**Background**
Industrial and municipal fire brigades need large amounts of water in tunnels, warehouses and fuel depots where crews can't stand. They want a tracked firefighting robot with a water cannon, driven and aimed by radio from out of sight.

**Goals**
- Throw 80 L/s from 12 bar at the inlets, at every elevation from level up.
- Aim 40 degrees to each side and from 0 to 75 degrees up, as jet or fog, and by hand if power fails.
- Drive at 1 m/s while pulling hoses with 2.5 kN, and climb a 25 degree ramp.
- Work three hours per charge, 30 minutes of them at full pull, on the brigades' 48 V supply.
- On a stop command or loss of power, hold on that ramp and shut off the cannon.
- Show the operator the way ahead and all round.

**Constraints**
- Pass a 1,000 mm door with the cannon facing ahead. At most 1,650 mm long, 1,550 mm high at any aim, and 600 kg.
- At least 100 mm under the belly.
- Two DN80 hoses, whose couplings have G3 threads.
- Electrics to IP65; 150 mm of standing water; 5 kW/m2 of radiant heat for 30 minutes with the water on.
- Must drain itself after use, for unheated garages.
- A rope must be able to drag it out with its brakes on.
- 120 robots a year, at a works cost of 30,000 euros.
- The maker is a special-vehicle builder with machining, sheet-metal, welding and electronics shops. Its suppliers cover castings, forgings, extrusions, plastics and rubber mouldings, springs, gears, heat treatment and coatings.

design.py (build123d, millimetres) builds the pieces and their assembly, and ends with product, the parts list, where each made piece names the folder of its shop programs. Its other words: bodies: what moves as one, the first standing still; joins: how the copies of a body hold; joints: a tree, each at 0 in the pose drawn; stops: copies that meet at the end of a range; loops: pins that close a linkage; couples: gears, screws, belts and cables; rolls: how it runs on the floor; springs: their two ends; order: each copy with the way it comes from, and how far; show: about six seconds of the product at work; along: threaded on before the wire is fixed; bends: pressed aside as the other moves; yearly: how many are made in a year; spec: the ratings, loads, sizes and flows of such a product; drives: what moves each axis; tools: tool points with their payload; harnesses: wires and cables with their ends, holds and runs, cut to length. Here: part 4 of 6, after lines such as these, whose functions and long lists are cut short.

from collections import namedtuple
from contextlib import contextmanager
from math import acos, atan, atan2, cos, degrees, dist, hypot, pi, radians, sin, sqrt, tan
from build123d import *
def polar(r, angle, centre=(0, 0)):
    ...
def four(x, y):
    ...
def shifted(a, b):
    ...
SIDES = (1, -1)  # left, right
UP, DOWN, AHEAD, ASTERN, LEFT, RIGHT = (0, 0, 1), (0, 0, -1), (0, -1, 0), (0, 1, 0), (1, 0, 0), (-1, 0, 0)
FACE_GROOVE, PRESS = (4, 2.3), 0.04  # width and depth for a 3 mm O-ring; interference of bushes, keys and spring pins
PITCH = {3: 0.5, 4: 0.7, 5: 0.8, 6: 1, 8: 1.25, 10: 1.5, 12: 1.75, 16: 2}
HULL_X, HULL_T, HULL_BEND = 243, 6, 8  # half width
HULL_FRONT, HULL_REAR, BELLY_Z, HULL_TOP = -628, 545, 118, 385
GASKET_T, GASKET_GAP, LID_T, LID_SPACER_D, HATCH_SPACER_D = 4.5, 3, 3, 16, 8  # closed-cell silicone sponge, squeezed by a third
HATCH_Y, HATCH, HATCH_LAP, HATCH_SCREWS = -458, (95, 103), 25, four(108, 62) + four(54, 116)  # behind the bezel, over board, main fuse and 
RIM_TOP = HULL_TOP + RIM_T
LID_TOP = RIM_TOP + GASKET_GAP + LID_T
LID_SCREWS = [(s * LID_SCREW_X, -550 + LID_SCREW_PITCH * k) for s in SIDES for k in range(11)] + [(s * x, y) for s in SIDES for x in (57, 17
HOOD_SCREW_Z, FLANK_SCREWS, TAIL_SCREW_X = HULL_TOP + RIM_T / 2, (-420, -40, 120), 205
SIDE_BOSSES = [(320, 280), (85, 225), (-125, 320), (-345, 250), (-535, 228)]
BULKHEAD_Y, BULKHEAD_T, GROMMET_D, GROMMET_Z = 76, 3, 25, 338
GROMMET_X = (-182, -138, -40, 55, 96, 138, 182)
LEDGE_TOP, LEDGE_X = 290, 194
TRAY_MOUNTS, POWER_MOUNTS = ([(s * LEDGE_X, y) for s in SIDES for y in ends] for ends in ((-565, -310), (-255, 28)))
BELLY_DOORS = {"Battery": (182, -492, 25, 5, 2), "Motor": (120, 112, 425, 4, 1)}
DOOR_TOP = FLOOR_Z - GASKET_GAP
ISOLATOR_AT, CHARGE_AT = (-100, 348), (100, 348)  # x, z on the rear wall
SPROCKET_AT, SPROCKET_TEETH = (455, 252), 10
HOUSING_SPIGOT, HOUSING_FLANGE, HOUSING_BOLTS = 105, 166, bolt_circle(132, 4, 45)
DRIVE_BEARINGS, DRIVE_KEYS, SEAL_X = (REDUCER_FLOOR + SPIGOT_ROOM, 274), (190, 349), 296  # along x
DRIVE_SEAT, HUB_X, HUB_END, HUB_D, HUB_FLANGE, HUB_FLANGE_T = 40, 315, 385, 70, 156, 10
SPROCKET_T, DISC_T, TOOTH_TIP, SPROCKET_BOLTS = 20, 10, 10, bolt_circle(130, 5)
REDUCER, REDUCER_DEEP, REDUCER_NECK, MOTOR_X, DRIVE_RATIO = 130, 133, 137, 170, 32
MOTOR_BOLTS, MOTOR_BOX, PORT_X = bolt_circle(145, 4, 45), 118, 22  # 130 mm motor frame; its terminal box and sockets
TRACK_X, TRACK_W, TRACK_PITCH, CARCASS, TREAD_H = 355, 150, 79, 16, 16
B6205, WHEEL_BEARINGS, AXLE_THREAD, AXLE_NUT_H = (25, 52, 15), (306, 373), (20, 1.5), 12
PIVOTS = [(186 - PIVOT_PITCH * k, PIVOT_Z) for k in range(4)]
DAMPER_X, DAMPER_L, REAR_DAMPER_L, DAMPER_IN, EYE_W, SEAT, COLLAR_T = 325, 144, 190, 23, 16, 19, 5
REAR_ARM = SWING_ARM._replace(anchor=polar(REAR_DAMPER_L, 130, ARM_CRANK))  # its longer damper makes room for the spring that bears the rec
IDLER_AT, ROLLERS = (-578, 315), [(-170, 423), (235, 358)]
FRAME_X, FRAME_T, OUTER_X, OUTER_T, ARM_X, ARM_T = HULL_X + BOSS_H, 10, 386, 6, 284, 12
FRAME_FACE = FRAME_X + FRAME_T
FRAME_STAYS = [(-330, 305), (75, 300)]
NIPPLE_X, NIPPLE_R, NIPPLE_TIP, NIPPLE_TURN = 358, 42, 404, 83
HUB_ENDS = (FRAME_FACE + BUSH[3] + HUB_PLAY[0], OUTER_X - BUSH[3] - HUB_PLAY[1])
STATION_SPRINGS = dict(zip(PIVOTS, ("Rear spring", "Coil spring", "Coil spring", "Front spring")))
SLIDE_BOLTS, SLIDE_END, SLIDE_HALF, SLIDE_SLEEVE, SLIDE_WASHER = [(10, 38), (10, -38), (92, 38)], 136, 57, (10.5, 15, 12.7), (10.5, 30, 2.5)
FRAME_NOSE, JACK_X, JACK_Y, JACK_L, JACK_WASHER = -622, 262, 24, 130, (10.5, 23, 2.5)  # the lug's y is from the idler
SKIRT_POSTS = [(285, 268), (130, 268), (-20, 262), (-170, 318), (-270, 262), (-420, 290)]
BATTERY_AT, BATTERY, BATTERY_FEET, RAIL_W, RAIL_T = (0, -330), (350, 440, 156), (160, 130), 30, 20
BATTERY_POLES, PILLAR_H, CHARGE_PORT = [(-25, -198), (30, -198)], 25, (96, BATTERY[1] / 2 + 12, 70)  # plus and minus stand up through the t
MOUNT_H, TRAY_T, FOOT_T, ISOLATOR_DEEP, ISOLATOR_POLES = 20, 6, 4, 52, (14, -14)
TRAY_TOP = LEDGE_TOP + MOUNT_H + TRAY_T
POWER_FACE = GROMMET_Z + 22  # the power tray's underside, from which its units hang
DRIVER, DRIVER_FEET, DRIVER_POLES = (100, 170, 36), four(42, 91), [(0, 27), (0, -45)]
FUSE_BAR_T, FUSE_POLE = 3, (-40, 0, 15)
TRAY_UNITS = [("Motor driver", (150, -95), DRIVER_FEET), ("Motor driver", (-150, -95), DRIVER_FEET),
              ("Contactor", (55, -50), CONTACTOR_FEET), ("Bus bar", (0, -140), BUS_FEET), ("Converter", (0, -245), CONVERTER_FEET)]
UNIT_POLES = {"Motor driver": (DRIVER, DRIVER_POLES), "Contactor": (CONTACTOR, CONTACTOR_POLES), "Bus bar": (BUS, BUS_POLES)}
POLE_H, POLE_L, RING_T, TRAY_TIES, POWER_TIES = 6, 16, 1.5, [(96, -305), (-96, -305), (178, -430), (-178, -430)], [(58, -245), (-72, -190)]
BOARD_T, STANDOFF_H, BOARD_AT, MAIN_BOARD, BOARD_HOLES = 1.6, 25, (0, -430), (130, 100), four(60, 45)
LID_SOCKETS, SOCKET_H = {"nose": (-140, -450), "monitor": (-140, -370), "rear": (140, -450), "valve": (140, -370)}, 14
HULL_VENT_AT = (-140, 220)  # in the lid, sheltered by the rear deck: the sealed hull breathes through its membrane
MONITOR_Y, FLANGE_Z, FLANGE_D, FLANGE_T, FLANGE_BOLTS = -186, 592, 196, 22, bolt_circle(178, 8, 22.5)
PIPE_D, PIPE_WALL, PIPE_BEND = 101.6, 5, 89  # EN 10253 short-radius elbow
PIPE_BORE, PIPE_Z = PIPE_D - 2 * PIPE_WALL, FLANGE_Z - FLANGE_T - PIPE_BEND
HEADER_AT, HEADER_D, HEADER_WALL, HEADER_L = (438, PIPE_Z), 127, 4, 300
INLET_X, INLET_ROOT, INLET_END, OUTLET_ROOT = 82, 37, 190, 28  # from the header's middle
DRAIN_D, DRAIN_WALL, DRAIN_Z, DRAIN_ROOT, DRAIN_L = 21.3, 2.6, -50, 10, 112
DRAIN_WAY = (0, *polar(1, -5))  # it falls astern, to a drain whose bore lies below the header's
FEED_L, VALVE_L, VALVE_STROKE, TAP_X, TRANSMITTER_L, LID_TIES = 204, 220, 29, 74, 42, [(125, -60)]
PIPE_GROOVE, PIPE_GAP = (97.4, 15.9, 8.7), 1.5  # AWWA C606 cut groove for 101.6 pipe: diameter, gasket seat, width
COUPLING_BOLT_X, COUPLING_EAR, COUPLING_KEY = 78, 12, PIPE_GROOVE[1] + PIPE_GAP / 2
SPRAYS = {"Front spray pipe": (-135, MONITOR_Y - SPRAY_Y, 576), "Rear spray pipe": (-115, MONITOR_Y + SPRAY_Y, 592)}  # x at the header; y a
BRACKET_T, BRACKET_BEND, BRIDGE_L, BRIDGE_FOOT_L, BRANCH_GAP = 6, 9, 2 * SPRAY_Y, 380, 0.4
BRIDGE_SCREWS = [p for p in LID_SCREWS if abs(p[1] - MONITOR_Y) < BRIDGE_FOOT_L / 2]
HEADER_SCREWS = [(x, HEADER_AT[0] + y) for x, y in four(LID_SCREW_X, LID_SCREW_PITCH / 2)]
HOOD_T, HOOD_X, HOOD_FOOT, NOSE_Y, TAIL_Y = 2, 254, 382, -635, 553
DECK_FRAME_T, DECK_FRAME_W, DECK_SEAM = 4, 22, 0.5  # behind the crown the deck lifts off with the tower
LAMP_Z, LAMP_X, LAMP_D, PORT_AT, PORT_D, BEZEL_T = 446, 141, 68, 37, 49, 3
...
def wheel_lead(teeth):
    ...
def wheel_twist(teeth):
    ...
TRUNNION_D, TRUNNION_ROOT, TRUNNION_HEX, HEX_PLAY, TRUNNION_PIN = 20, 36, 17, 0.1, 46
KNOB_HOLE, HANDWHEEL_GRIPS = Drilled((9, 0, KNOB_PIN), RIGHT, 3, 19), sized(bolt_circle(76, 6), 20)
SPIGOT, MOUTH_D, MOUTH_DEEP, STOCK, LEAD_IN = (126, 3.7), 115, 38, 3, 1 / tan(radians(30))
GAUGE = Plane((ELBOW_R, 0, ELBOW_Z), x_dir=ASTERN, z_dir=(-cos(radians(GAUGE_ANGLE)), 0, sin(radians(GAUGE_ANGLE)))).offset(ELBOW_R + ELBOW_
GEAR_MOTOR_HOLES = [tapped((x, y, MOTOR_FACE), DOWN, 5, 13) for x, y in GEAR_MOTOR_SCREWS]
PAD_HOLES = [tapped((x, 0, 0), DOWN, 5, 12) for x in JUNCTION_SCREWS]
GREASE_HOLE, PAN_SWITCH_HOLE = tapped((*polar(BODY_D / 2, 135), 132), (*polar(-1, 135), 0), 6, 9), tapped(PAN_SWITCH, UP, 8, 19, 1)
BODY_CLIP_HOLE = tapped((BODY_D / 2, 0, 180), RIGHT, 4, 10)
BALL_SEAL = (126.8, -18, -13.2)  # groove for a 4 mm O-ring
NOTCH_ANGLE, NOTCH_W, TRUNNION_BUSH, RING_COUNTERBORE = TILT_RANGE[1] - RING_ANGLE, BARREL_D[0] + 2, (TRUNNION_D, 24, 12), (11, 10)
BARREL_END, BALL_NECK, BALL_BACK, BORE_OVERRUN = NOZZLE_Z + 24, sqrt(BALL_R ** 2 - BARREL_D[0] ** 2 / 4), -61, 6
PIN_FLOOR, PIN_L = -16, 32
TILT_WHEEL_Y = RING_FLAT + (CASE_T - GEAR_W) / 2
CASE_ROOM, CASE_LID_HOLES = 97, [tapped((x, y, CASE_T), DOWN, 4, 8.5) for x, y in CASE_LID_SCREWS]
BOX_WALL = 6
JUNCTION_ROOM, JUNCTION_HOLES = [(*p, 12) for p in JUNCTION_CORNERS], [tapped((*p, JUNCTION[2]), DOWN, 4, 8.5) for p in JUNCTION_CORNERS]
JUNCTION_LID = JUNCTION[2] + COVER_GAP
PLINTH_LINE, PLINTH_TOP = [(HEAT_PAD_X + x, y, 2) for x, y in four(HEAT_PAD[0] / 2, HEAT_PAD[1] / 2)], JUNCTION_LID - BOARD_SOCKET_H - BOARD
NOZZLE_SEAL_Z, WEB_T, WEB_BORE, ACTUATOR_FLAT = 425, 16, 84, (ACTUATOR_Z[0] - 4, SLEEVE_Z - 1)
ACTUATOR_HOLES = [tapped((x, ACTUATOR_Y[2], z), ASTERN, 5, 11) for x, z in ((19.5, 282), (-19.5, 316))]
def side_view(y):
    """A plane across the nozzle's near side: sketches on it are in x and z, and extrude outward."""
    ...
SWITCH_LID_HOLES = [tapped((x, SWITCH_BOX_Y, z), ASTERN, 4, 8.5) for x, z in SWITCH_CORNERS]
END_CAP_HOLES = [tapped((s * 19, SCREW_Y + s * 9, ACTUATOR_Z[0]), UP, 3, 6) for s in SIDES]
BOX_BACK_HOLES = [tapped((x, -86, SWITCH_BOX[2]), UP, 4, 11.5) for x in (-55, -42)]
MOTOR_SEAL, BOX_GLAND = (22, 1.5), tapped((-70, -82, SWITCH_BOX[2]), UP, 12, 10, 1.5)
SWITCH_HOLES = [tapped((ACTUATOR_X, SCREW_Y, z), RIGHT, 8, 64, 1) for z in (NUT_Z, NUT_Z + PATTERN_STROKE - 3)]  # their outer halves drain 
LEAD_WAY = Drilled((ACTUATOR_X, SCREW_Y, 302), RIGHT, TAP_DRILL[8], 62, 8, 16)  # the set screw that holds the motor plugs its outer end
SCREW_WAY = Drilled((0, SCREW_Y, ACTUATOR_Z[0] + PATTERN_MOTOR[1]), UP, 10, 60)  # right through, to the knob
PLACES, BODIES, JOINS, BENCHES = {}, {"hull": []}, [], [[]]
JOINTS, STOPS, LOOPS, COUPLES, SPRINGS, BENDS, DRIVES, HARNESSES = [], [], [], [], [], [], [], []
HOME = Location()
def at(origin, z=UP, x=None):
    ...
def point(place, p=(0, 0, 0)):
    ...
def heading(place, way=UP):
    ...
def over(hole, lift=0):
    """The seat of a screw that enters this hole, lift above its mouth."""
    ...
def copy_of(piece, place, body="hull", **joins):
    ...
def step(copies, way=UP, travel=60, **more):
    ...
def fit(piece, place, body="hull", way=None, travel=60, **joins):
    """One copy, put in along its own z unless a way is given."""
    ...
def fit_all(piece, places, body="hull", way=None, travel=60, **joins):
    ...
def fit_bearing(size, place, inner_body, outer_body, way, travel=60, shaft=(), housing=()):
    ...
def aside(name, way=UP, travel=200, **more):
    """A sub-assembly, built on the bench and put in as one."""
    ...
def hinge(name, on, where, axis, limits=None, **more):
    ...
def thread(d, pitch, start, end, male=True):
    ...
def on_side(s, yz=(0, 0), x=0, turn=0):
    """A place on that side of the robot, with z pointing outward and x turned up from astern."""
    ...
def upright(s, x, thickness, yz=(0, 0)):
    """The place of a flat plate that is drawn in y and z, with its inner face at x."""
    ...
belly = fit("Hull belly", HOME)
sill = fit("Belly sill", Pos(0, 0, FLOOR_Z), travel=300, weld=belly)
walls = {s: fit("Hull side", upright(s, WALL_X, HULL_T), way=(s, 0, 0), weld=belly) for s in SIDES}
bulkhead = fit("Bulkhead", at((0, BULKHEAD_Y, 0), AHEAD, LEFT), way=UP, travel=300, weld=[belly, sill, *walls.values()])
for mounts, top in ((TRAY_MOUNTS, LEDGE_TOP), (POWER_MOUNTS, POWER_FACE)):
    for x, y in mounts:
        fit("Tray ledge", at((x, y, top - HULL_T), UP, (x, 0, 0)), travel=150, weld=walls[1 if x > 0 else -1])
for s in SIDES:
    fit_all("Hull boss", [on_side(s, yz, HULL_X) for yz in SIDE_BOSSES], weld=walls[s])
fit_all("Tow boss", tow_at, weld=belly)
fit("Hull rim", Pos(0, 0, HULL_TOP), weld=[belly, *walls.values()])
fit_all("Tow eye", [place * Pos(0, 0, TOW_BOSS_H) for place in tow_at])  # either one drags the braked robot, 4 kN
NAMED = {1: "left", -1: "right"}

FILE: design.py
for s, side in NAMED.items():
    sprocket, rotor, out, inward = f"{side} sprocket", f"{side} rotor", (s, 0, 0), (-s, 0, 0)
    fixed, turning = on_side(s, SPROCKET_AT), on_side(s, SPROCKET_AT, turn=SPROCKET_TURN)
    motor_at = at((s * MOTOR_X, SPROCKET_AT[0] - REDUCER_NECK, SPROCKET_AT[1]), ASTERN, RIGHT)
    with aside(f"{side} gear motor", path=[[-s * 30, 0, 0], [0, -10, 0], [0, 0, 300]]):
        _, output, pinion = step([copy_of("Reducer case", fixed), copy_of("Reducer output", turning, sprocket), copy_of("Reducer input", motor_at, rotor)])
        motor = step([copy_of("Track motor", motor_at), copy_of("Track motor rotor", motor_at, rotor)], AHEAD, 80)
        fit_all("Cap screw M8x25", [fixed * over(h, 14) for h in MOTOR_HOLES], travel=250)
    with aside(f"{side} shaft housing", out, 150):
        housing = fit("Shaft housing", fixed)
        with aside(f"{side} drive shaft", inward):
            shaft = fit("Drive shaft", turning, sprocket)
            for x, way in zip(DRIVE_BEARINGS, (inward, out)):
                fit_bearing(6209, fixed * Pos(0, 0, x), sprocket, "hull", way, 130, shaft=shaft, housing=housing)
        fit("Shaft seal", fixed * Pos(0, 0, SEAL_X), travel=100, press=housing)
        fit_all("Drive key", [turning * at((KEY_FLOOR, 0, x), LEFT, ASTERN) for x in DRIVE_KEYS], sprocket, press=shaft)
        fit("Housing O-ring", fixed * Pos(0, 0, HULL_X + FACE_GROOVE[1] / 2), way=inward, travel=110)
    fit_all("Bonded seal", [fixed * Pos(x, y, HOUSING_FACE) for x, y in HOUSING_BOLTS])
    fit_all("Cap screw M10x35", [fixed * Pos(x, y, HOUSING_FACE + BONDED_SEAL[2]) for x, y in HOUSING_BOLTS])
    hinge(sprocket, "hull", (s * TRACK_X, *SPROCKET_AT), LEFT)
    hinge(rotor, "hull", point(motor_at), ASTERN)
    COUPLES.append({"follows": rotor, "drive": sprocket, "ratio": s * DRIVE_RATIO, "between": [pinion, output], "unit": True})
    DRIVES.append({"joint": sprocket, "by": motor, "rated": 186, "peak": 370, "speed": 562, "brake": True})

def fit_sprocket(s, sprocket):
    turning, out, inward = on_side(s, SPROCKET_AT, turn=SPROCKET_TURN), (s, 0, 0), (-s, 0, 0)
    with aside(f"{sprocket} set", out, 100):
        fit("Sprocket hub", turning, sprocket)
        for piece, x in (("Sprocket disc", SPROCKET_T / 2), ("Sprocket", -SPROCKET_T / 2), ("Sprocket disc", -SPROCKET_T / 2 - DISC_T)):
            fit(piece, turning * Pos(0, 0, TRACK_X + x), sprocket, inward, 80)
        fit_all("Cap screw M8x60", [turning * over(h) for h in HUB_HOLES], sprocket, travel=70)
        fit_all("Lock nut M8", [turning * at((x, y, TRACK_X - SPROCKET_T / 2 - DISC_T), DOWN) for x, y in SPROCKET_BOLTS], sprocket)
    fit("End washer", turning * Pos(0, 0, HUB_END), sprocket)
    fit("Bolt M12x25", turning * Pos(0, 0, HUB_END + HULL_T), sprocket)


def fit_wheel(s, piece, name, carrier, centre, turn=0):
    """A wheel with its two bearings, nut and cap, on the stub axle at centre."""
    place, out, inward = on_side(s, centre, turn=turn), (s, 0, 0), (-s, 0, 0)
    with aside(f"{name} set", out, 130):
        wheel = fit(piece, place, name)
        fit_bearing(6205, place * Pos(0, 0, WHEEL_BEARINGS[0]), carrier, name, inward, housing=wheel)
        fit("Bearing spacer", place, carrier, travel=100)
        fit_bearing(6205, place * Pos(0, 0, WHEEL_BEARINGS[1]), carrier, name, out, housing=wheel)
    fit("Axle nut", place * Pos(0, 0, NUT_X), carrier)
    fit("Wheel cap", place, name)
    fit_all("Flat screw M4x16", [place * over(h) for h in CAP_HOLES], name)
    hinge(name, carrier, (s * TRACK_X, *centre), LEFT)
    return name, wheel


def fit_station(s, arm, pivot, kind, stops):
    """A swing arm or rocker on its pin, with its coil-over damper."""
    out, inward, tube, piston = (s, 0, 0), (-s, 0, 0), f"{arm} damper", f"{arm} piston"
    hub_at, crank, anchor = on_side(s, pivot, turn=NIPPLE_TURN), shifted(pivot, kind.crank), shifted(pivot, kind.anchor)
    with aside(f"{arm} set", out, 150):
        plate = fit(kind.piece, upright(s, ARM_X, ARM_T, pivot), arm)
        hub = fit("Arm hub", hub_at, arm, weld=plate)
        fit("Crank post", on_side(s, crank), arm, weld=plate)
        fit_all("Wheel axle", [on_side(s, shifted(pivot, wheel)) for wheel in kind.wheels], arm, weld=plate)
        for x, way in zip(HUB_ENDS, (inward, out)):
            fit("Pivot bush", at((s * x, *pivot), way), arm, press=hub)
    strut = at((s * DAMPER_X, *anchor), (0, crank[0] - anchor[0], crank[1] - anchor[1]), LEFT)
    unit, length = "Rear damper" if kind is REAR_ARM else "Damper", damper_length(kind)
    with aside(f"{arm} spring unit", out, 130):
        damper = step([copy_of(f"{unit} tube", strut, tube), copy_of(f"{unit} rod", strut, piston)])
        spring = fit(STATION_SPRINGS[pivot], strut * Pos(0, 0, SEAT), way=heading(strut, DOWN), travel=length)
        fit("Spring collar", strut * at((0, 0, SEAT), DOWN), tube)
    fit("Shoulder screw", on_side(s, anchor, POST_END - SHOULDER_SUNK))
    fit("Shoulder screw", on_side(s, crank, POST_END - SHOULDER_SUNK), arm)
    fit("Pivot nipple", hub_at * at(NIPPLE_HOLE.at, LEFT, UP), arm, travel=10)
    hinge(arm, "hull", (s * TRACK_X, *pivot), LEFT, kind.limits)
    hinge(tube, "hull", point(strut), LEFT)
    JOINTS.append({"name": piston, "type": "slide", "on": tube, "moves": piston, "at": point(strut, (0, 0, length - DAMPER_TUBE)), "axis": heading(strut, DOWN), "range": [round(damper_stroke(kind, a), 2) for a in kind.limits]})
    LOOPS.append({"between": [piston, arm], "at": [s * DAMPER_X, *crank], "axis": LEFT})
    STOPS.extend({"joint": arm, "at": angle, "between": [plate, stops[pivot, angle]] if (pivot, angle) in stops else damper[::-1]} for angle in kind.limits)
    SPRINGS.append({"copy": spring, "from": [tube, point(strut, (0, 0, SEAT))], "to": [piston, point(strut, (0, 0, length - SEAT))]})


# Running gear: pins, posts and axles are MIG welded from the back of their plates, in a jig that stands for the outer frame
for s, side in NAMED.items():
    out, inward = (s, 0, 0), (-s, 0, 0)
    jack = at((s * JACK_X, FRAME_NOSE, IDLER_AT[1]), AHEAD, out)
    with aside(f"{side} inner frame", out):
        frame = fit("Inner frame", upright(s, FRAME_X, FRAME_T))
        fit("Jack plate", jack, weld=frame)
        fit_all("Pivot pin", [on_side(s, p) for p in PIVOTS], way=inward, travel=140, weld=frame)
        fit_all("Frame stay", [on_side(s, p) for p in FRAME_STAYS], weld=frame)
        fit_all("Anchor post", [on_side(s, p) for p in ANCHORS], weld=frame)
        stops = dict(zip(ARM_STOPS, fit_all("Arm stop", [on_side(s, p) for p in ARM_STOPS.values()], weld=frame)))
        fit_all("Roller axle", [on_side(s, p) for p in ROLLERS], weld=frame)
        with aside(f"{side} idler slide", out):
            slide = fit("Idler slide", upright(s, FRAME_FACE, ARM_T, IDLER_AT))
            fit("Idler axle", on_side(s, IDLER_AT), weld=slide)
            fit("Jack lug", at((s * JACK_X, IDLER_AT[0] + JACK_Y, IDLER_AT[1]), ASTERN, inward), way=inward, weld=slide)
        guides = [on_side(s, shifted(IDLER_AT, p), FRAME_FACE) for p in SLIDE_BOLTS]
        for piece, lift in (("Slide sleeve", 0), ("Wide washer M10", SLIDE_SLEEVE[2]), ("Bolt M10x25", SLIDE_SLEEVE[2] + SLIDE_WASHER[2])):
            fit_all(piece, [place * Pos(0, 0, lift) for place in guides])
        fit("Nut M10", jack * at((0, 0, 0), DOWN), way=inward)  # locked on the screw once, drawn up against the spring washer, whose friction keeps the setting
        fit("Spring washer M10", jack * Pos(0, 0, FRAME_T))
        fit("Bolt M10x130", jack * Pos(0, 0, FRAME_T + JACK_WASHER[2]), travel=140)
    fit_all("Bolt M12x25", [on_side(s, p, FRAME_FACE) for p in SIDE_BOSSES])
    fit_sprocket(s, f"{side} sprocket")
    arms = [f"{side} arm {k}" for k in (1, 2, 3)] + [f"{side} rocker"]
    for arm, (pivot, kind) in zip(arms, STATIONS):
        fit_station(s, arm, pivot, kind, stops)
    road = [fit_wheel(s, "Road wheel", f"{side} wheel {k + 1}", arm, centre, turn) for k, (arm, centre, turn) in enumerate(zip(arms + arms[-1:], ROAD_WHEELS, (5, 65, 45, 10, 25)))]
    upper = [fit_wheel(s, "Road wheel", f"{side} roller {k + 1}", "hull", centre) for k, centre in enumerate(ROLLERS)] + [fit_wheel(s, "Idler", f"{side} idler", "hull", IDLER_AT)]
    track, = step([copy_of("Track", on_side(1, x=s * TRACK_X))], in_place="wound")  # endless: worked over the wheels with the idler drawn back
    disc = f"Sprocket disc-{2 - s}"
    COUPLES += [{"follows": name, "drive": f"{side} sprocket", "between": [wheel, disc], "belt": track} for name, wheel in road + upper]
    BENDS += [[track, wheel] for _, wheel in road]

def pole_threads(size, poles):
    return [thread(6, PITCH[6], (*p, size[2] + POLE_H), (*p, size[2] + POLE_L)) for p in poles]


def fit_splitter(piece, place):
    fit(piece, place)
    fit_all("Lock nut M4", [place * Pos(*p, FOOT_T) for p in SPLITTERS[piece].feet], travel=20)


def weld_splitter_studs(piece, place, plate):
    fit_all("Weld stud M4", [place * Pos(*p) for p in SPLITTERS[piece].feet], travel=20, weld=plate)


def hung(centre):
    return at((*centre, POWER_FACE), DOWN, RIGHT)


def fit_pole_nuts(unit, m, places):
    POLES[unit] = [(place, m) for place in places]
    fit_all(f"Lock nut M{m}", [place * Pos(0, 0, RING_T) for place in places])


# Trays, battery, belly covers and lid
fit_all("Grommet", [at((x, BULKHEAD_Y, GROMMET_Z), AHEAD) for x in GROMMET_X], travel=20)
isolator_at, charge_at = (at((x, HULL_REAR, z), ASTERN, LEFT) for x, z in (ISOLATOR_AT, CHARGE_AT))
step([copy_of("Isolator", isolator_at)], path=[[0, -55, 0], [0, 0, 150]])
fit("Panel nut M22", isolator_at)
fit("Isolator key", isolator_at)  # the bayonet that holds it is inside the switch
fit("Charge socket", charge_at)
fit("Panel nut M30", charge_at * at((0, 0, -HULL_T), DOWN), travel=40)
fit_all("Rubber mount", [Pos(x, y, LEDGE_TOP) for x, y in TRAY_MOUNTS], travel=130)
with aside("tray"):
    fit("Electronics tray", Pos(0, 0, TRAY_TOP - TRAY_T))
    tray_ties = fit_all("Tie mount", [Pos(*p, TRAY_TOP) for p in TRAY_TIES], glue="Electronics tray-1")
    fit_all("Standoff", [Pos(*p, TRAY_TOP) for p in BOARD_POSTS])
    fit("Controller board", Pos(*BOARD_AT, TRAY_TOP + STANDOFF_H))
    fit_all("Cap screw M3x6", [Pos(*p, TRAY_TOP + STANDOFF_H + BOARD_T) for p in BOARD_POSTS])
fit_all("Button screw M6x12", [Pos(x, y, TRAY_TOP) for x, y in TRAY_MOUNTS], travel=100)
with aside("power tray"):
    fit("Power tray", Pos(0, 0, POWER_FACE))
    for piece, centre, feet in TRAY_UNITS:
        fit(piece, hung(centre))
        fit_all("Cap screw M4x10", [hung(centre) * Pos(*p, FOOT_T) for p in feet])
    power_ties = fit_all("Tie mount", [hung(p) for p in POWER_TIES], glue="Power tray-1")
tray_screws = fit_all("Button screw M6x12", [Pos(*p, POWER_FACE + TRAY_T) for p in POWER_MOUNTS])
POLES = {}  # the face under each power lead's ring, and its stud
for number, (piece, centre, _) in zip((1, 2, 1, 1), TRAY_UNITS):
    size, poles = UNIT_POLES[piece]
    fit_pole_nuts(f"{piece}-{number}", 6, [hung(centre) * Pos(*p, size[2] + POLE_H) for p in poles])
fit_pole_nuts("Isolator-1", 8, [isolator_at * at((0, pole, -ISOLATOR_DEEP), DOWN) for pole in ISOLATOR_POLES])
battery_at, door_at = Pos(*BATTERY_AT, DOOR_TOP + RAIL_T), Pos(0, 0, DOOR_TOP - HULL_T)
for door in BELLY_DOORS:
    fit(f"{door} cover gasket", Pos(0, 0, DOOR_TOP - (GASKET_T - GASKET_GAP) / 2), way=DOWN)
    fit_all("Cover spacer", [Pos(*p, DOOR_TOP) for p in door_screws(door)], way=DOWN)
with aside("battery", path=[[0, 0, -4], [0, 64, 0], [0, 0, -260]]):
    cover = fit("Battery cover", door_at)
    fit_all("Battery rail", [Pos(s * BATTERY_FEET[0], BATTERY_AT[1], DOOR_TOP) for s in SIDES], weld=cover)
    fit("Battery", battery_at)
    fit_all("Cap screw M8x12", [battery_at * Pos(*p, FOOT_T) for p in four(*BATTERY_FEET)], travel=200)
fit("Motor cover", door_at, way=DOWN)
fit_all("Flat screw M6x14", [door_at * over(h) for holes in DOOR_HOLES.values() for h in holes])
plus_pole, minus_pole = (battery_at * Pos(*p, BATTERY[2] + PILLAR_H) for p in BATTERY_POLES)
fit("Main fuse", plus_pole)
fit("Lock nut M8", plus_pole * Pos(0, 0, FUSE_BAR_T))
fit_pole_nuts("Main fuse-1", 8, [plus_pole * Pos(*FUSE_POLE)])
fit_pole_nuts("Battery-1", 8, [minus_pole])
fit("Lid gasket", Pos(0, 0, RIM_TOP - (GASKET_T - GASKET_GAP) / 2))
fit_all("Lid spacer", [Pos(*p, RIM_TOP) for p in LID_SCREWS])
with aside("lid"):
    lid = fit("Hull lid", Pos(0, 0, LID_TOP - LID_T))
    fit("Hatch coaming", Pos(0, HATCH_Y, LID_TOP), weld=lid)
    weld_splitter_studs("Valve splitter", Pos(*VALVE_SPLITTER_AT, LID_TOP), lid)
    for name, centre in LID_SOCKETS.items():
        fit(f"{name.capitalize()} socket", Pos(*centre, LID_TOP))
    fit("Hull vent", Pos(*HULL_VENT_AT, LID_TOP))
    fit_all("Panel nut M16", [at((*centre, LID_TOP - LID_T), DOWN) for centre in (*LID_SOCKETS.values(), HULL_VENT_AT)])
fit_all("Button screw M8x16", [Pos(*p, LID_TOP) for p in LID_SCREWS if p not in BRIDGE_SCREWS + HEADER_SCREWS])
hatch_at = Pos(0, HATCH_Y, LID_TOP + HULL_T)
fit("Hatch gasket", hatch_at * Pos(0, 0, (GASKET_GAP - GASKET_T) / 2))
fit_all("Hatch spacer", [hatch_at * Pos(*p) for p in HATCH_SCREWS])
fit("Hatch", hatch_at * Pos(0, 0, GASKET_GAP))
fit_all("Cap screw M4x10", [hatch_at * Pos(*p, GASKET_GAP + LID_T) for p in HATCH_SCREWS])
fit_splitter("Valve splitter", Pos(*VALVE_SPLITTER_AT, LID_TOP))
lid_ties = fit_all("Tie mount", [Pos(*p, LID_TOP) for p in LID_TIES], glue=lid)

# Pipework: TIG welded with a purge round a dummy valve, and pickled; the valve goes in afterwards, between two grooved couplings, for the pressure test
header_at, feed_at, valve_at = Pos(0, *HEADER_AT), *(at((0, y, PIPE_Z), ASTERN, LEFT) for y in (MONITOR_Y + PIPE_BEND, VALVE_Y))
base_at = Pos(0, MONITOR_Y, FLANGE_Z)
with aside("pipework", UP, 400):
    flange = fit("Riser flange", base_at)
    bridge = fit("Monitor bridge", HOME, way=DOWN, weld=flange)
    riser = fit("Weld elbow", at((0, MONITOR_Y, FLANGE_Z - FLANGE_T), DOWN, ASTERN), weld=flange)
    feed = fit("Feed pipe", feed_at, weld=riser)
    ways = ([[0, -750, 0]], [[0, 60, 0], [0, 0, 150]])
    sprays = {piece: step([copy_of(piece, HOME, weld=bridge)], path=way)[0] for piece, way in zip(SPRAYS, ways)}
    header = fit("Header", header_at, way=ASTERN, weld=list(sprays.values()))
    outlet = fit("Header pipe", header_at * at((0, -OUTLET_ROOT, 0), AHEAD), weld=header)
    inlets = [header_at * at((s * INLET_X, 0, 0), ASTERN, LEFT) for s in SIDES]
    fit_all("Inlet nipple", inlets, weld=header)
    drain_at = header_at * at((0, DRAIN_ROOT, DRAIN_Z), DRAIN_WAY)
    ports = [("Drain valve", drain_at * Pos(0, 0, DRAIN_L), fit("Drain pipe", drain_at, weld=header))]
    ports += [("Sprinkler", Pos(*spray_line(piece)[-1]), pipe) for piece, pipe in sprays.items()]
    ports += [("Drain valve", feed_at * over(FEED_HOLE, -PIPE_WALL), feed)]
    for s in SIDES:
        fit("Header bracket", header_at * Rot(0, 0, 90 - 90 * s), way=(s, 0, 0), weld=header)
    for _, place, pipe in ports:
        fit("Port boss", place, weld=pipe)
    for piece, place, _ in ports:
        fit(piece, place * Pos(0, 0, PORT_BOSS_H))
    fit_all("Hose coupling", [place * Pos(0, 0, INLET_END) for place in inlets])
    fit("Pressure transmitter", base_at * over(TAP_PORT))
    fit("Set screw M8x12", base_at * over(TAP_WAY), travel=20)
    unions = [valve_at * Pos(0, 0, s * (VALVE_L + PIPE_GAP) / 2) for s in SIDES]
    gaskets = [fit("Coupling gasket", place * Pos(0, 0, -COUPLING_KEY), way=(0, -s, 0), travel=30) for place, s in zip(unions, SIDES)]
    valve = step([copy_of("Water valve", valve_at), copy_of("Valve disc", valve_at, "water valve")], UP, 200, aside={gasket: [0, s * (COUPLING_KEY + 0.5), 0] for gasket, s in zip(gaskets, SIDES)})
    fit("Drain valve", valve_at * over(VALVE_DRAIN))
    for place, pipe in zip(unions, (outlet, feed)):
        for turn, way in ((0, DOWN), (180, UP)):
            fit("Coupling half", place * Rot(0, 0, turn), way=way, travel=80, clamp=[pipe, valve[0]])
        fit_all("Cap screw M10x35", [place * at((s * COUPLING_BOLT_X, -COUPLING_EAR, 0), AHEAD) for s in SIDES])
        fit_all("Nut M10", [place * at((s * COUPLING_BOLT_X, COUPLING_EAR, 0), ASTERN) for s in SIDES])
pipe_screws = fit_all("Cap screw M8x25", [Pos(*p, LID_TOP + BRACKET_T) for p in BRIDGE_SCREWS + HEADER_SCREWS])
JOINTS.append({"name": "water valve", "type": "slide", "on": "hull", "moves": "water valve", "at": point(valve_at), "axis": ASTERN, "range": [0, VALVE_STROKE]})
STOPS += [{"joint": "water valve", "at": stop, "between": valve[::-1]} for stop in (0, VALVE_STROKE)]
DRIVES.append({"joint": "water valve", "by": valve, "rated": 300, "peak": 8300, "speed": 15})  # its spring alone, and 12 bar on its piston; it shuts in 2 s

# Hood: TIG corner welds, ground flush and painted as one
with aside("hood", UP, 260):
    deck = fit("Hood deck", HOME)
    deck_frame_at = REAR_DECK.offset(-DECK_FRAME_T).location
    deck_frame = fit("Deck frame", deck_frame_at, way=DOWN, weld=deck)
    panels = [deck]
    for s, side in NAMED.items():
        panels.append(fit(f"{side.capitalize()} flank", HOME, way=(s, 0, 0), weld=deck_frame))
        fit("Antenna boss", Pos(s * ANTENNA_AT[0], ANTENNA_AT[1], ANTENNA_Z), weld=panels[-1])
        panels.append(fit(f"{side.capitalize()} shoulder", HOME, way=(s, -0.3, 0.3), weld=[deck, panels[-1]]))
    radios = {s: at((s * HOOD_X, *RADIO_AT), (-s, 0, 0), (0, 0, s)) for s in SIDES}
    for s, side in NAMED.items():
        fit_all("Weld stud M4", [radios[s] * Pos(*p) for p in RADIO_FEET], travel=20, weld=f"{side.capitalize()} flank-1")
    rear_splitter_at = on_deck(*REAR_SPLITTER_AT).location * at((0, 0, -HOOD_T), DOWN, AHEAD)
    weld_splitter_studs("Rear splitter", rear_splitter_at, deck)
    nose_at = at((0, NOSE_Y, 0), AHEAD, LEFT)
    nose = fit("Nose panel", nose_at, weld=panels)
    fit_all("Weld nut M4", [nose_at * at((*p, 0), DOWN) for p in BEZEL_SCREWS], travel=20, weld=nose)
    fit("Tail panel", at((0, TAIL_Y + HOOD_T, 0), AHEAD, LEFT), way=ASTERN, weld=[deck_frame, *panels[1::2]])
    for s, piece in zip(SIDES, ("Video transmitter", "Data radio")):
        fit(piece, radios[s])
        fit_all("Lock nut M4", [radios[s] * Pos(*p, FOOT_T) for p in RADIO_FEET])
    fit_all("Antenna", [Pos(s * ANTENNA_AT[0], ANTENNA_AT[1], ANTENNA_Z) for s in SIDES])
    beacon_at, gland_at, stop_at = on_haunch(*BEACON_AT).location, on_deck(*DECK_GLAND).location, at((STOP_AT[0], TAIL_Y + HOOD_T, STOP_AT[1]), ASTERN, LEFT)
    fit("Beacon", beacon_at)
    fit("Deck gland", gland_at)
    fit("Stop button", stop_at)
    for piece, place in (("Panel nut M16", beacon_at), ("Panel nut M16", gland_at), ("Panel nut M22", stop_at)):
        fit(piece, place * at((0, 0, -HOOD_T), DOWN), travel=30)
    fit("Stop contacts", stop_at, way=AHEAD)
    flank_ties = {s: fit_all("Tie mount", [at((s * HOOD_X, *p), (-s, 0, 0), UP) for p in FLANK_TIES[s]], travel=20, glue=f"{side.capitalize()} flank-1") for s, side in NAMED.items()}
    fit_splitter("Rear splitter", rear_splitter_at)
for s in SIDES:
    step([copy_of("Bolt M6x12", on_side(s, (y, HOOD_SCREW_Z), HOOD_X + HOOD_T)) for y in FLANK_SCREWS], path=[[s * 14, 0, 0], [0, 0, 250]])  # a spanner reaches them between hood and track
tail_screws = fit_all("Bolt M6x12", [at((s * TAIL_SCREW_X, TAIL_Y + HOOD_T, HOOD_SCREW_Z), ASTERN) for s in SIDES])
with aside("rear deck"):
    rear_deck = fit("Rear deck", REAR_DECK.location)
    tower = fit("Tower shell", HOME, weld=rear_deck)
    back = fit("Tower back", at((0, TOWER_REAR, 0), AHEAD, LEFT), way=ASTERN, weld=[rear_deck, tower])
    fit("Tower cap", Pos(0, CAMERA_Y, TOWER_TOP - TOWER_CAP_T), weld=[tower, back])
    deck_tie = fit("Tie mount", on_deck(*DECK_TIE).location * at((0, 0, -HOOD_T), DOWN, LEFT), travel=20, glue=rear_deck)
    camera_at = Pos(0, CAMERA_Y, TOWER_TOP)
    yoke_at = camera_at * Rot(0, 0, CAMERA_PAN)
    ball_at = yoke_at * Pos(0, 0, CAMERA_BALL_Z) * Rot(-CAMERA_TILT, 0, 0)
    camera = [copy_of("Camera base", camera_at), copy_of("Camera yoke", yoke_at, "camera pan"), copy_of("Camera ball", ball_at, "camera tilt")]
    step(camera + [copy_of("Camera lens" if d > 10 else "Camera lamp", ball_at * at(window_seat(way, d), way), "camera tilt") for way, d in CAMERA_WINDOWS])
    camera_screws = fit_all("Cap screw M6x16", [camera_at * over(h, TOWER_CAP_T) for h in CAMERA_HOLES], travel=340)
fit_all("Button screw M4x6", [deck_frame_at * over(h, HOOD_T) for h in DECK_HOLES])
with aside("bezel", AHEAD, 80):  # the hood's plugs are mated through its opening
    bezel_at = nose_at * Pos(0, 0, HOOD_T)
    bezel = fit("Lamp bezel", bezel_at)
    fit_all("Weld stud M4", [bezel_at * at((*p, 0), DOWN) for p in BEZEL_STUDS], weld=bezel)
    nose_splitter_at = bezel_at * at((0, LAMP_Z + 5, 0), DOWN, RIGHT)
    weld_splitter_studs("Nose splitter", nose_splitter_at, bezel)
    for piece, x, _, turn in NOSE_UNITS:
        fit(piece, bezel_at * Pos(x, LAMP_Z) * Rot(0, 0, turn), way=ASTERN)
    fit_all("Lock nut M4", [bezel_at * at((*p, -3), DOWN) for p in BEZEL_STUDS])
    fit_splitter("Nose splitter", nose_splitter_at)
fit_all("Flat screw M4x12", [bezel_at * over(h) for h in BEZEL_HOLES])
hinge("camera pan", "hull", point(camera_at, (0, 0, CAMERA_BASE_H)), UP)
hinge("camera tilt", "camera pan", point(ball_at), heading(yoke_at, RIGHT), (-90 - CAMERA_TILT, 90 - CAMERA_TILT))
DRIVES += [{"joint": "camera pan", "by": camera[:2], "rated": 0.8, "peak": 1, "speed": 60}, {"joint": "camera tilt", "by": camera[1:], "rated": 0.5, "peak": 0.7, "speed": 40}]

def fit_worm(axis, place, housing, turn):
    """The seal round the knob's end, then the worm with both bearings, which are pressed on at the bench. It goes in before it meets its wheel, which the far bearing can't pass."""
    name, out = f"{axis} worm", heading(place)
    fit("Worm O-ring", place * Pos(0, 0, WORM_GLAND[1] + 1.3), "monitor pan", travel=110, press=housing)
    with aside(f"{name} set", out, 150):
        worm = fit("Worm", place * Rot(0, 0, turn), name)
        for z, way in zip(WORM_BEARINGS, (heading(place, DOWN), out)):
            fit_bearing(7001, place * Pos(0, 0, z), name, "monitor pan", way, shaft=worm)
    return worm


def fit_worm_drive(axis, place, wheel, worm, knob, turn, ratio, rating):
    """Gear motor and hand knob of one axis; the panning body carries them. The worm's bearings stand face to face, held by the motor's spigot through a shim."""
    name, joint, turned, out = f"{axis} worm", f"monitor {axis}", place * Rot(0, 0, turn), heading(place)
    fit("Worm shim", place * Pos(0, 0, WORM_BEARINGS[1] + B7001[2]), "monitor pan")
    motor = step([copy_of(f"{axis.capitalize()} motor", place, "monitor pan"), copy_of(f"{axis.capitalize()} motor shaft", turned, name)], out)
    step([copy_of("Cap screw M5x16", place * over(h, GEAR_MOTOR_FLANGE[2]), "monitor pan") for h in GEAR_MOTOR_HOLES], path=[heading(place, (0, 0, GEAR_MOTOR_L[axis] + 12)), heading(pan_at, (300, 0, 0))])
    grip = fit(knob, turned, name, heading(place, DOWN))
    fit("Knob pin", turned * over(KNOB_HOLE, -17), name, travel=20, press=[grip, worm])
    hinge(name, "monitor pan", point(place), out)
    COUPLES.append({"follows": name, "drive": joint, "ratio": ratio, "between": [worm, wheel], "planet": axis == "pan"})  # the pan worm travels round a fixed wheel
    DRIVES.append({"joint": joint, "by": motor, **rating})


# Monitor, built up from the riser flange
pan_at = base_at * Rot(0, 0, PAN - 90)
ring_at, barrel_at, case_at, junction_at = (pan_at * plane.location for plane in (RING, aimed(TILT), CASE, JUNCTION_SEAT))
PANS, TILTS, SLIDES = "monitor pan", "monitor tilt", "nozzle sleeve"
far, near, jet = heading(pan_at, ASTERN), heading(pan_at, AHEAD), heading(barrel_at)
fit("Flange O-ring", base_at * Pos(0, 0, FACE_GROOVE[1] / 2))
fit("Pedestal", base_at)
fit_all("Cap screw M8x25", [base_at * Pos(x, y, PEDESTAL_FOOT) for x, y in FLANGE_BOLTS], travel=120)
# The bearings stand back to back. The lower one takes the water's uplift from the tube's shoulder, and passes it by the outer spacer,
# the upper outer ring and the shim to the cap; the upper one carries the weight, and the pair takes the recoil's moment.
with aside("swivel"):
    fit("Swivel tube", pan_at, PANS)
    fit_bearing(71918, base_at * at((0, 0, SPACERS_FOOT), DOWN), PANS, "hull", UP, 200, shaft="Swivel tube-1")
    fit("Pan inner spacer", pan_at, PANS, travel=200)
    fit("Pan spacer", base_at, travel=200)
    fit_bearing(71918, base_at * Pos(0, 0, PAN_BEARINGS[1]), PANS, "hull", UP, 200, shaft="Swivel tube-1")
    fit("Swivel shim", pan_at * Pos(0, 0, BEARINGS_TOP), PANS, travel=130)
    fit("Circlip", pan_at * Pos(0, 0, SHIMS_TOP), PANS, travel=130, snap="Swivel tube-1")
    for piece, (_, z), way in zip(("Swivel O-ring", "Body O-ring"), SWIVEL_SEALS, (DOWN, UP)):
        fit(piece, pan_at * Pos(0, 0, z), PANS, way)
fit("Cap shim", base_at * Pos(0, 0, BEARINGS_TOP), travel=130)
fit("Pedestal cap", base_at, travel=130)
fit_all("Button screw M6x25", [base_at * over(h, LIP_T) for h in LIP_HOLES])
pan_pins = fit_all("Stop pin", [base_at * over(h, 0.5 - LIP_T) for h in PAN_PIN_HOLES], press="Pedestal cap-1")
fit_all("Cap screw M4x10", [base_at * over(h) for h in LIMIT_HOLES])
fit("Gear O-ring", base_at * Pos(0, 0, GEAR_SEAL_Z), travel=110)
fit("Pan wheel", base_at * Pos(0, 0, WHEEL_FOOT))
fit_all("Cap screw M4x25", [base_at * over(h, GEAR_W) for h in PAN_WHEEL_HOLES], travel=80)
pan_worm_at, tilt_worm_at = pan_at * PAN_WORM.location, case_at * TILT_WORM.location
pan_mesh = 270 + PAN_TEETH * (PAN - 180 - wheel_twist(PAN_TEETH) / 2)  # turns the worm's gap onto the wheel's tooth
with aside("monitor body", lead=wheel_lead(PAN_TEETH), at=point(base_at)):  # as it comes down, its worm slides along the wheel's teeth
    fit("Monitor body", pan_at, PANS)
    worm = fit_worm("pan", pan_worm_at, "Monitor body-1", pan_mesh)
    fit("Grease nipple", pan_at * at(GREASE_HOLE.at, -Vector(GREASE_HOLE.along), UP), PANS, travel=20)
    pan_switch = fit("Proximity switch", pan_at * Pos(*PAN_SWITCH), PANS, DOWN, glue="Monitor body-1")
    fit("Pressure gauge", pan_at * GAUGE.location, PANS)
for h in LOCK_DIMPLES:
    fit("Set screw M8x25", pan_at * over(h, 25 - h.depth - 0.39), PANS, travel=40)
fit_worm_drive("pan", pan_worm_at, "Pan wheel-1", worm, "Pan knob", pan_mesh, PAN_TEETH, {"rated": 36, "peak": 58, "speed": 24})  # 1.6 N m x 57 x 0.4
trunnions = {s: barrel_at * at((0, 0, 0), (0, s, 0), UP) for s in SIDES}
with aside("ball joint", heading(ring_at)):
    ring = fit("Socket ring", ring_at, PANS)
    fit("Ball O-ring", ring_at * Pos(0, 0, (BALL_SEAL[1] + BALL_SEAL[2]) / 2), PANS)
    with aside("barrel", heading(ring_at), 120):
        fit("Barrel", barrel_at, TILTS)
        taper = (BARREL_D[0] - BARREL_D[1]) / 2 / (NOZZLE_Z - BALL_NECK)
        barrel_studs = [barrel_at * Rot(0, 0, -35) * at((BARREL_D[1] / 2 + taper * (NOZZLE_Z - z), 0, z), (1, 0, taper), ASTERN) for z in BARREL_CLIPS]
        fit_all("Barrel stud", barrel_studs, TILTS, weld="Barrel-1")
    for s, piece in zip(SIDES, ("Drive trunnion", "Idle trunnion")):
        fit("Trunnion bush", trunnions[s] * Pos(0, 0, RING_FLAT - TRUNNION_BUSH[2]), PANS, press=ring)
        trunnion = fit(piece, trunnions[s], TILTS)
        fit("Trunnion pin", barrel_at * Pos(0, s * TRUNNION_PIN, PIN_FLOOR), TILTS, travel=80, press=[trunnion, "Barrel-1"])
    fit("Ring O-ring", ring_at * Pos(0, 0, (SPIGOT[1] - RING_HALF - 24) / 2), PANS, heading(ring_at, DOWN))
fit_all("Cap screw M6x60", [ring_at * Pos(x, y, RING_HALF - RING_COUNTERBORE[1]) for x, y in RING_SCREWS], PANS, travel=80)
dowels = fit_all("Dowel", [case_at * Pos(x, 0, -DOWEL_DEEP[0]) for x in CASE_DOWELS], PANS, press=ring)
fit("Tilt gear case", case_at, PANS, press=dowels[0])  # packed with grease; flange sealant under it, its lid and its motor
fit_all("Cap screw M5x16", [case_at * Pos(x, y, CASE_FLOOR) for x, y in CASE_SCREWS], PANS)
tilt_mesh = 180 + TILT_TEETH * (180 + RING_ANGLE - TILT + wheel_twist(TILT_TEETH) / 2)
worm = fit_worm("tilt", tilt_worm_at, "Tilt gear case-1", tilt_mesh)
# The wheel slides past the worm along its teeth; the barrel, still free, follows by under 2 degrees
wheel, = step([copy_of("Tilt wheel", trunnions[1] * Pos(0, 0, TILT_WHEEL_Y), TILTS)], far, lead=wheel_lead(TILT_TEETH), at=point(barrel_at))
tilt_pin = fit("Stop pin", trunnions[1] * Pos(*polar(*TILT_PIN), RING_FLAT + CASE_FLOOR - TILT_SLOT[1] + 0.5), TILTS, press=wheel)
washer = fit("Pivot washer", trunnions[1] * Pos(0, 0, TILT_WHEEL_Y + GEAR_W), TILTS)
fit("Flat screw M8x25", trunnions[1] * Pos(0, 0, TILT_WHEEL_Y + GEAR_W + WASHER_T), TILTS)
fit("Sensor magnet", trunnions[1] * Pos(0, 0, TILT_WHEEL_Y + GEAR_W + WASHER_T), TILTS, glue=washer)
fit_worm_drive("tilt", tilt_worm_at, wheel, worm, "Handwheel", tilt_mesh, -TILT_TEETH, {"rated": 86, "peak": 135, "speed": 10})  # 4.8 N m x 45 x 0.4
fit("Gear case lid", case_at * Pos(0, 0, CASE_T), PANS)
fit_all("Button screw M4x10", [case_at * over(h, COVER_T) for h in CASE_LID_HOLES], PANS)
sensor_at = case_at * Pos(0, 0, CASE_T + COVER_T)
tilt_sensor = fit("Tilt sensor", sensor_at, PANS)
fit_all("Button screw M3x8", [sensor_at * Pos(*p, FOOT_T) for p in SENSOR_EARS], PANS)
fit("Junction box", junction_at, PANS)  # flange sealant on the pad closes its two screw holes
fit_all("Cap screw M5x16", [junction_at * over(h, BOX_WALL) for h in PAD_HOLES], PANS)
fit("Thermal pad", junction_at * Pos(0, 0, PLINTH_TOP), PANS, glue="Junction box-1")
squeezed = Pos(0, 0, (COVER_GAP - COVER_GASKET_T) / 2)
fit("Junction gasket", junction_at * Pos(0, 0, JUNCTION[2]) * squeezed, PANS)
with aside("monitor module", far):
    board_top = junction_at * Pos(0, 0, JUNCTION_LID - BOARD_SOCKET_H)
    board = fit("Monitor board", board_top * Pos(0, 0, -BOARD_T), PANS)
    step([copy_of(piece, board_top * Pos(*socket.at), PANS, solder=board) for piece, socket in BOX_SOCKETS.items()], far)
    fit("Junction lid", junction_at * Pos(0, 0, JUNCTION_LID), PANS)
    step([copy_of(f"Panel nut M{socket.m}", junction_at * Pos(*socket.at, JUNCTION_LID + COVER_T), PANS) for socket in BOX_SOCKETS.values()], far)
fit_all("Button screw M4x10", [junction_at * over(h, COVER_GAP + COVER_T) for h in JUNCTION_HOLES], PANS)
motor_at = barrel_at * Pos(*SCREW_WAY.at)
with aside("nozzle", jet):
    fit("Nozzle body", barrel_at, TILTS)
    fit("Nozzle gasket", barrel_at * Pos(0, 0, BARREL_END - 0.25), TILTS, heading(barrel_at, DOWN))
    fit("Baffle", barrel_at, TILTS, travel=120)
    fit("Sleeve O-ring", barrel_at * Pos(0, 0, NOZZLE_SEAL_Z), TILTS)
    with aside("sleeve", jet):
        sleeve = fit("Pattern sleeve", barrel_at, SLIDES)
        nut = fit("Drive nut", barrel_at * at((0, 0, NUT_Z), AHEAD, UP), SLIDES, press=sleeve)
    housing = fit("Actuator housing", barrel_at, TILTS, near)
    fit_all("Cap screw M5x55", [barrel_at * over(h, ACTUATOR_Y[2] - ACTUATOR_Y[0] - 10) for h in ACTUATOR_HOLES], TILTS, travel=80)
    fit("Motor O-ring", motor_at * Pos(0, 0, MOTOR_SEAL[1] / 2), TILTS, heading(barrel_at, DOWN), 80)
    motor = step([copy_of("Pattern motor", motor_at, TILTS), copy_of("Pattern screw", motor_at, "pattern screw")], heading(barrel_at, DOWN), 145)
    fit("Sleeve knob", motor_at * Pos(0, 0, SLEEVE_KNOB_Z), "pattern screw", travel=80, glue=motor[1])  # it passes the sleeve's rim, but not the bumper
    fit("Nozzle bumper", barrel_at, SLIDES, travel=90, press=sleeve)  # stretched on by 2%
    fit("Set screw M8x12", barrel_at * over(LEAD_WAY, 11.97 + PATTERN_MOTOR[0] / 2 - ACTUATOR_X), TILTS, travel=20)
    fit("Actuator end cap", barrel_at * Pos(0, 0, ACTUATOR_Z[0] - COVER_T), TILTS, near)  # on flange sealant
    fit_all("Button screw M3x8", [barrel_at * over(h, COVER_T) for h in END_CAP_HOLES], TILTS, travel=20)
    switches = step([copy_of("Proximity switch", barrel_at * at((-NUT_D / 2 - 1, *h.at[1:]), RIGHT), TILTS, glue=housing) for h in SWITCH_HOLES],
                    path=[heading(barrel_at, (-30, 0, 0)), heading(barrel_at, (0, -40, 0))])
    fit("Box gland", barrel_at * over(BOX_GLAND), TILTS, travel=20)
    fit_all("Button screw M4x10", [barrel_at * over(h) for h in BOX_BACK_HOLES], TILTS, travel=20)
clip_at = base_at * at(CLIP_HOLE.at, -Vector(CLIP_HOLE.along), UP)
body_clip_at = pan_at * at(BODY_CLIP_HOLE.at, LEFT, DOWN)
supply_clip, body_clip = fit("Supply clip", clip_at), fit("P clip", body_clip_at, PANS, travel=150)
fit("Button screw M4x10", clip_at * Pos(0, 0, P_CLIP_T))
fit("Button screw M4x10", body_clip_at * Pos(0, 0, P_CLIP_T), PANS)
barrel_clips = fit_all("P clip", [place * Pos(0, 0, 1) for place in barrel_studs], TILTS)
fit_all("Nut M4", [place * Pos(0, 0, 1 + P_CLIP_T) for place in barrel_studs], TILTS)
fit("Actuator gasket", barrel_at * side_view(SWITCH_BOX_Y).location * squeezed, TILTS)
fit("Actuator lid", barrel_at * side_view(SWITCH_BOX_Y - COVER_GAP).location, TILTS)
fit_all("Button screw M4x10", [barrel_at * over(h, COVER_GAP + COVER_T) for h in SWITCH_LID_HOLES], TILTS)
hinge(PANS, "hull", point(base_at, (0, 0, PAN_BEARINGS[1])), UP, [-PAN_STOP - PAN, PAN_STOP - PAN])
hinge(TILTS, PANS, point(barrel_at), near, [a - TILT for a in TILT_RANGE])
JOINTS.append({"name": SLIDES, "type": "slide", "on": TILTS, "moves": SLIDES, "at": point(barrel_at, (0, 0, NUT_Z)), "axis": jet, "range": [0, PATTERN_STROKE]})
hinge("pattern screw", TILTS, point(motor_at), jet)
STOPS += [{"joint": PANS, "at": s * PAN_STOP - PAN, "between": ["Monitor body-1", pin]} for s, pin in zip(SIDES, pan_pins)]
STOPS += [{"joint": TILTS, "at": end - TILT, "between": [tilt_pin, "Tilt gear case-1"]} for end in TILT_RANGE]
STOPS += [{"joint": SLIDES, "at": end, "between": [nut, housing]} for end in (0, PATTERN_STROKE)]
COUPLES.append({"follows": "pattern screw", "drive": SLIDES, "ratio": -360 / PITCH[8], "between": [motor[1], nut]})
DRIVES.append({"joint": SLIDES, "by": motor, "rated": 440, "peak": 640, "speed": 6})

# Outer frames with their side plates
for s, side in NAMED.items():
    out = (s, 0, 0)
    with aside(f"{side} outer frame", out):
        frame = fit("Outer frame", upright(s, OUTER_X, OUTER_T))
        posts = fit_all("Side plate post", [on_side(s, p) for p in SKIRT_POSTS], weld=frame)
        fit(f"{side.capitalize()} side plate", HOME, way=out, weld=posts)
    fit_all("Pivot washer", [on_side(s, p, OUTER_X + OUTER_T) for p in PIVOTS])
    fit_all("Flat screw M8x25", [on_side(s, p, OUTER_X + OUTER_T + WASHER_T) for p in PIVOTS])
    step([copy_of("Lock nut M12", on_side(s, p, OUTER_X + OUTER_T)) for p in FRAME_STAYS], path=[[s * 21, 0, 0], [0, 0, -95], [s * 60, 0, 0]])  # a ring spanner reaches them from below, behind the side plate

# ---------------------------------------------------------------- wiring

CORES = ("white", "brown", "green", "yellow", "grey", "pink", "blue", "red", "black", "violet",
         "grey-pink", "red-blue", "white-green", "brown-green", "white-yellow", "yellow-brown")  # DIN 47100
LOAD_AMPS = {"right lamp": 0.5, "left lamp": 0.5, "camera": 0.85, "video": 0.7, "motor": 0.65, "valve": 1, "stop": 0.3, "radio": 0.25}
SIGNAL_AMPS = 0.02


def end(on, by, where, out, place=HOME, **more):
    return {"on": on, "by": by, "at": point(place, where), "out": heading(place, out), **more}


def ring_end(on, pole, out, **more):
    place, m = POLES[on][pole]
    return end(on, f"ring M{m}", point(place), out, row=heading(place), **more)


def header_end(ref, **more):
    return {"board": "Controller board-1", "ref": ref, **more}


def tied(mount, bundle):
    place = PLACES["Tie mount"][int(mount.split("-")[1]) - 1]
    return {"tie": mount, "at": point(place, (0, 0, TIE_MOUNT_H + bundle / 2)), "along": heading(place, ASTERN)}


def pins_of(loads):
    return [net for nets in loads.values() for net in nets]


def colour(net, k):
    return "red" if net[0] == "+" else "black" if net == "GND" else CORES[k % 7]


def straight(nets, size, amps):
    """Wires from end a to end b, pin for pin."""
    return [[net, f"a.{k}", f"b.{k}", f"{size} {colour(net, k)}", amps] for k, net in enumerate(nets, 1)]


def amps_of(loads):
    """The current in each pin; the first two of a load carry its power."""
    return [LOAD_AMPS.get(load, 0.1) if pin < 2 else SIGNAL_AMPS for load, nets in loads.items() for pin in range(len(nets))]


def fanned(source, loads, size):
    """Wires from the pins of one end, in turn, to each load."""
    pins = [(net, load, pin) for load, nets in loads.items() for pin, net in enumerate(nets, 1)]
    return [[net, f"{source}.{k}", f"{load}.{pin}", f"{size} {colour(net, k)}", amps] for k, ((net, load, pin), amps) in enumerate(zip(pins, amps_of(loads)), 1)]


def cable(kind, d, nets, amps):
    """A cable from end a to end b, with the current in each core, or in its first two."""
    currents = amps if isinstance(amps, list) else [amps] * 2 + [SIGNAL_AMPS] * (len(nets) - 2)
    return [{"kind": kind, "d": d, "from": "a", "to": "b", "cores": [[net, str(k), str(k), core, current] for k, (net, core, current) in enumerate(zip(nets, CORES, currents), 1)]}]


def covered(cover, *runs):
    return [{"via": run, "cover": cover} if cover else run for run in runs]


def link(name, after, a, b, *via, cover=None, **what):
    HARNESSES.append({"name": name, "after": after, "ends": {"a": a, "b": b}, "runs": covered(cover, ["a", *via, "b"]), **what})


def power_lead(name, net, amps, a, b, *via, **what):
    link(name, tray_screws[0], a, b, *via, wires=straight([net], "16 mm2 silicone", amps), **what)


# In the hull
wired, (contactor_x, contactor_y), (_, bus_y), (_, converter_y) = tray_screws[0], *(centre for _, centre, _ in TRAY_UNITS[2:])
power_lead("Battery minus", "GND", 90, ring_end("Battery-1", 0, LEFT, after="Main fuse-1"), ring_end("Bus bar-1", 0, AHEAD), 215, [155, -515, 328], "tie", 365, [150, -320, 336], [85, -235, 321], [20, -190, 324],
           holds={"tie": tied(tray_ties[2], 9)})
power_lead("Fuse to isolator", "+48V", 90, ring_end("Main fuse-1", 0, RIGHT, after="Main fuse-1"), ring_end("Isolator-1", 0, LEFT), 180, [-155, -515, 332], "t1", 285, [-150, -325, 335], [-90, -255, 341], "t2",
           735, [-68, -40, 352], [GROMMET_X[2], BULKHEAD_Y, GROMMET_Z], [GROMMET_X[2], 440, 334], holds={"t1": tied(tray_ties[3], 9), "t2": tied(power_ties[1], 9)})
power_lead("Isolator to contactor", "+48V", 90, ring_end("Contactor-1", 0, ASTERN), ring_end("Isolator-1", 1, LEFT), 615, [contactor_x, BULKHEAD_Y, GROMMET_Z], [30, 420, 355])
for number, (s, side) in enumerate(NAMED.items(), 1):
    driver, motor, Side, (x, y) = f"Motor driver-{number}", f"Track motor-{number}", side.capitalize(), TRAY_UNITS[number - 1][1]
    driver_rear, box_front = y + DRIVER[1] / 2, SPROCKET_AT[0] - REDUCER_NECK - MOTOR_BOX
    power_lead(f"{Side} driver plus", "+48V", 45, ring_end("Contactor-1", number, (s, 0, 0)), ring_end(driver, 0, (-s, 0, 0)), 62 if s > 0 else 175)
    power_lead(f"{Side} driver minus", "GND", 45, ring_end("Bus bar-1", number, (s, 0, 0)), ring_end(driver, 1, (-s, 0, 0)), 105)
    link(f"{Side} phases", wired, end(driver, "screw", (x - PORT_X, driver_rear, GROMMET_Z), ASTERN, row=LEFT, pitch=10),
         end(motor, "lead", (s * MOTOR_X - PORT_X, box_front, GROMMET_Z), AHEAD, row=LEFT, pitch=8), 218, [(x + s * MOTOR_X) / 2 - PORT_X, BULKHEAD_Y, GROMMET_Z],
         wires=straight(["U", "V", "W"], "10 mm2 silicone", 50))
    link(f"{Side} feedback", wired, end(driver, "M12 8", (x + PORT_X, driver_rear + 10, GROMMET_Z), ASTERN),
         end(motor, "M12 8", (s * MOTOR_X + PORT_X, box_front - 10, GROMMET_Z), AHEAD), 115, [(x + s * MOTOR_X) / 2 + PORT_X, BULKHEAD_Y, GROMMET_Z],
         cables=cable("8x0.25 screened cable", 6.8, ["BRAKE+", "BRAKE-", "+5V", "GND", "HALL_U", "HALL_V", "HALL_W", "TEMP"], 0.8))
    link(f"{Side} control", wired, header_end(f"J{number + 1}"), end(driver, "M12 4", (x, y - DRIVER[1] / 2 - 10, POWER_FACE - 18), AHEAD), 105, "tie", 100,
         holds={"tie": tied(tray_ties[number - 1], 3.5)}, cover="twisted", wires=straight(DRIVER_PINS, "AWG24", 0.05))
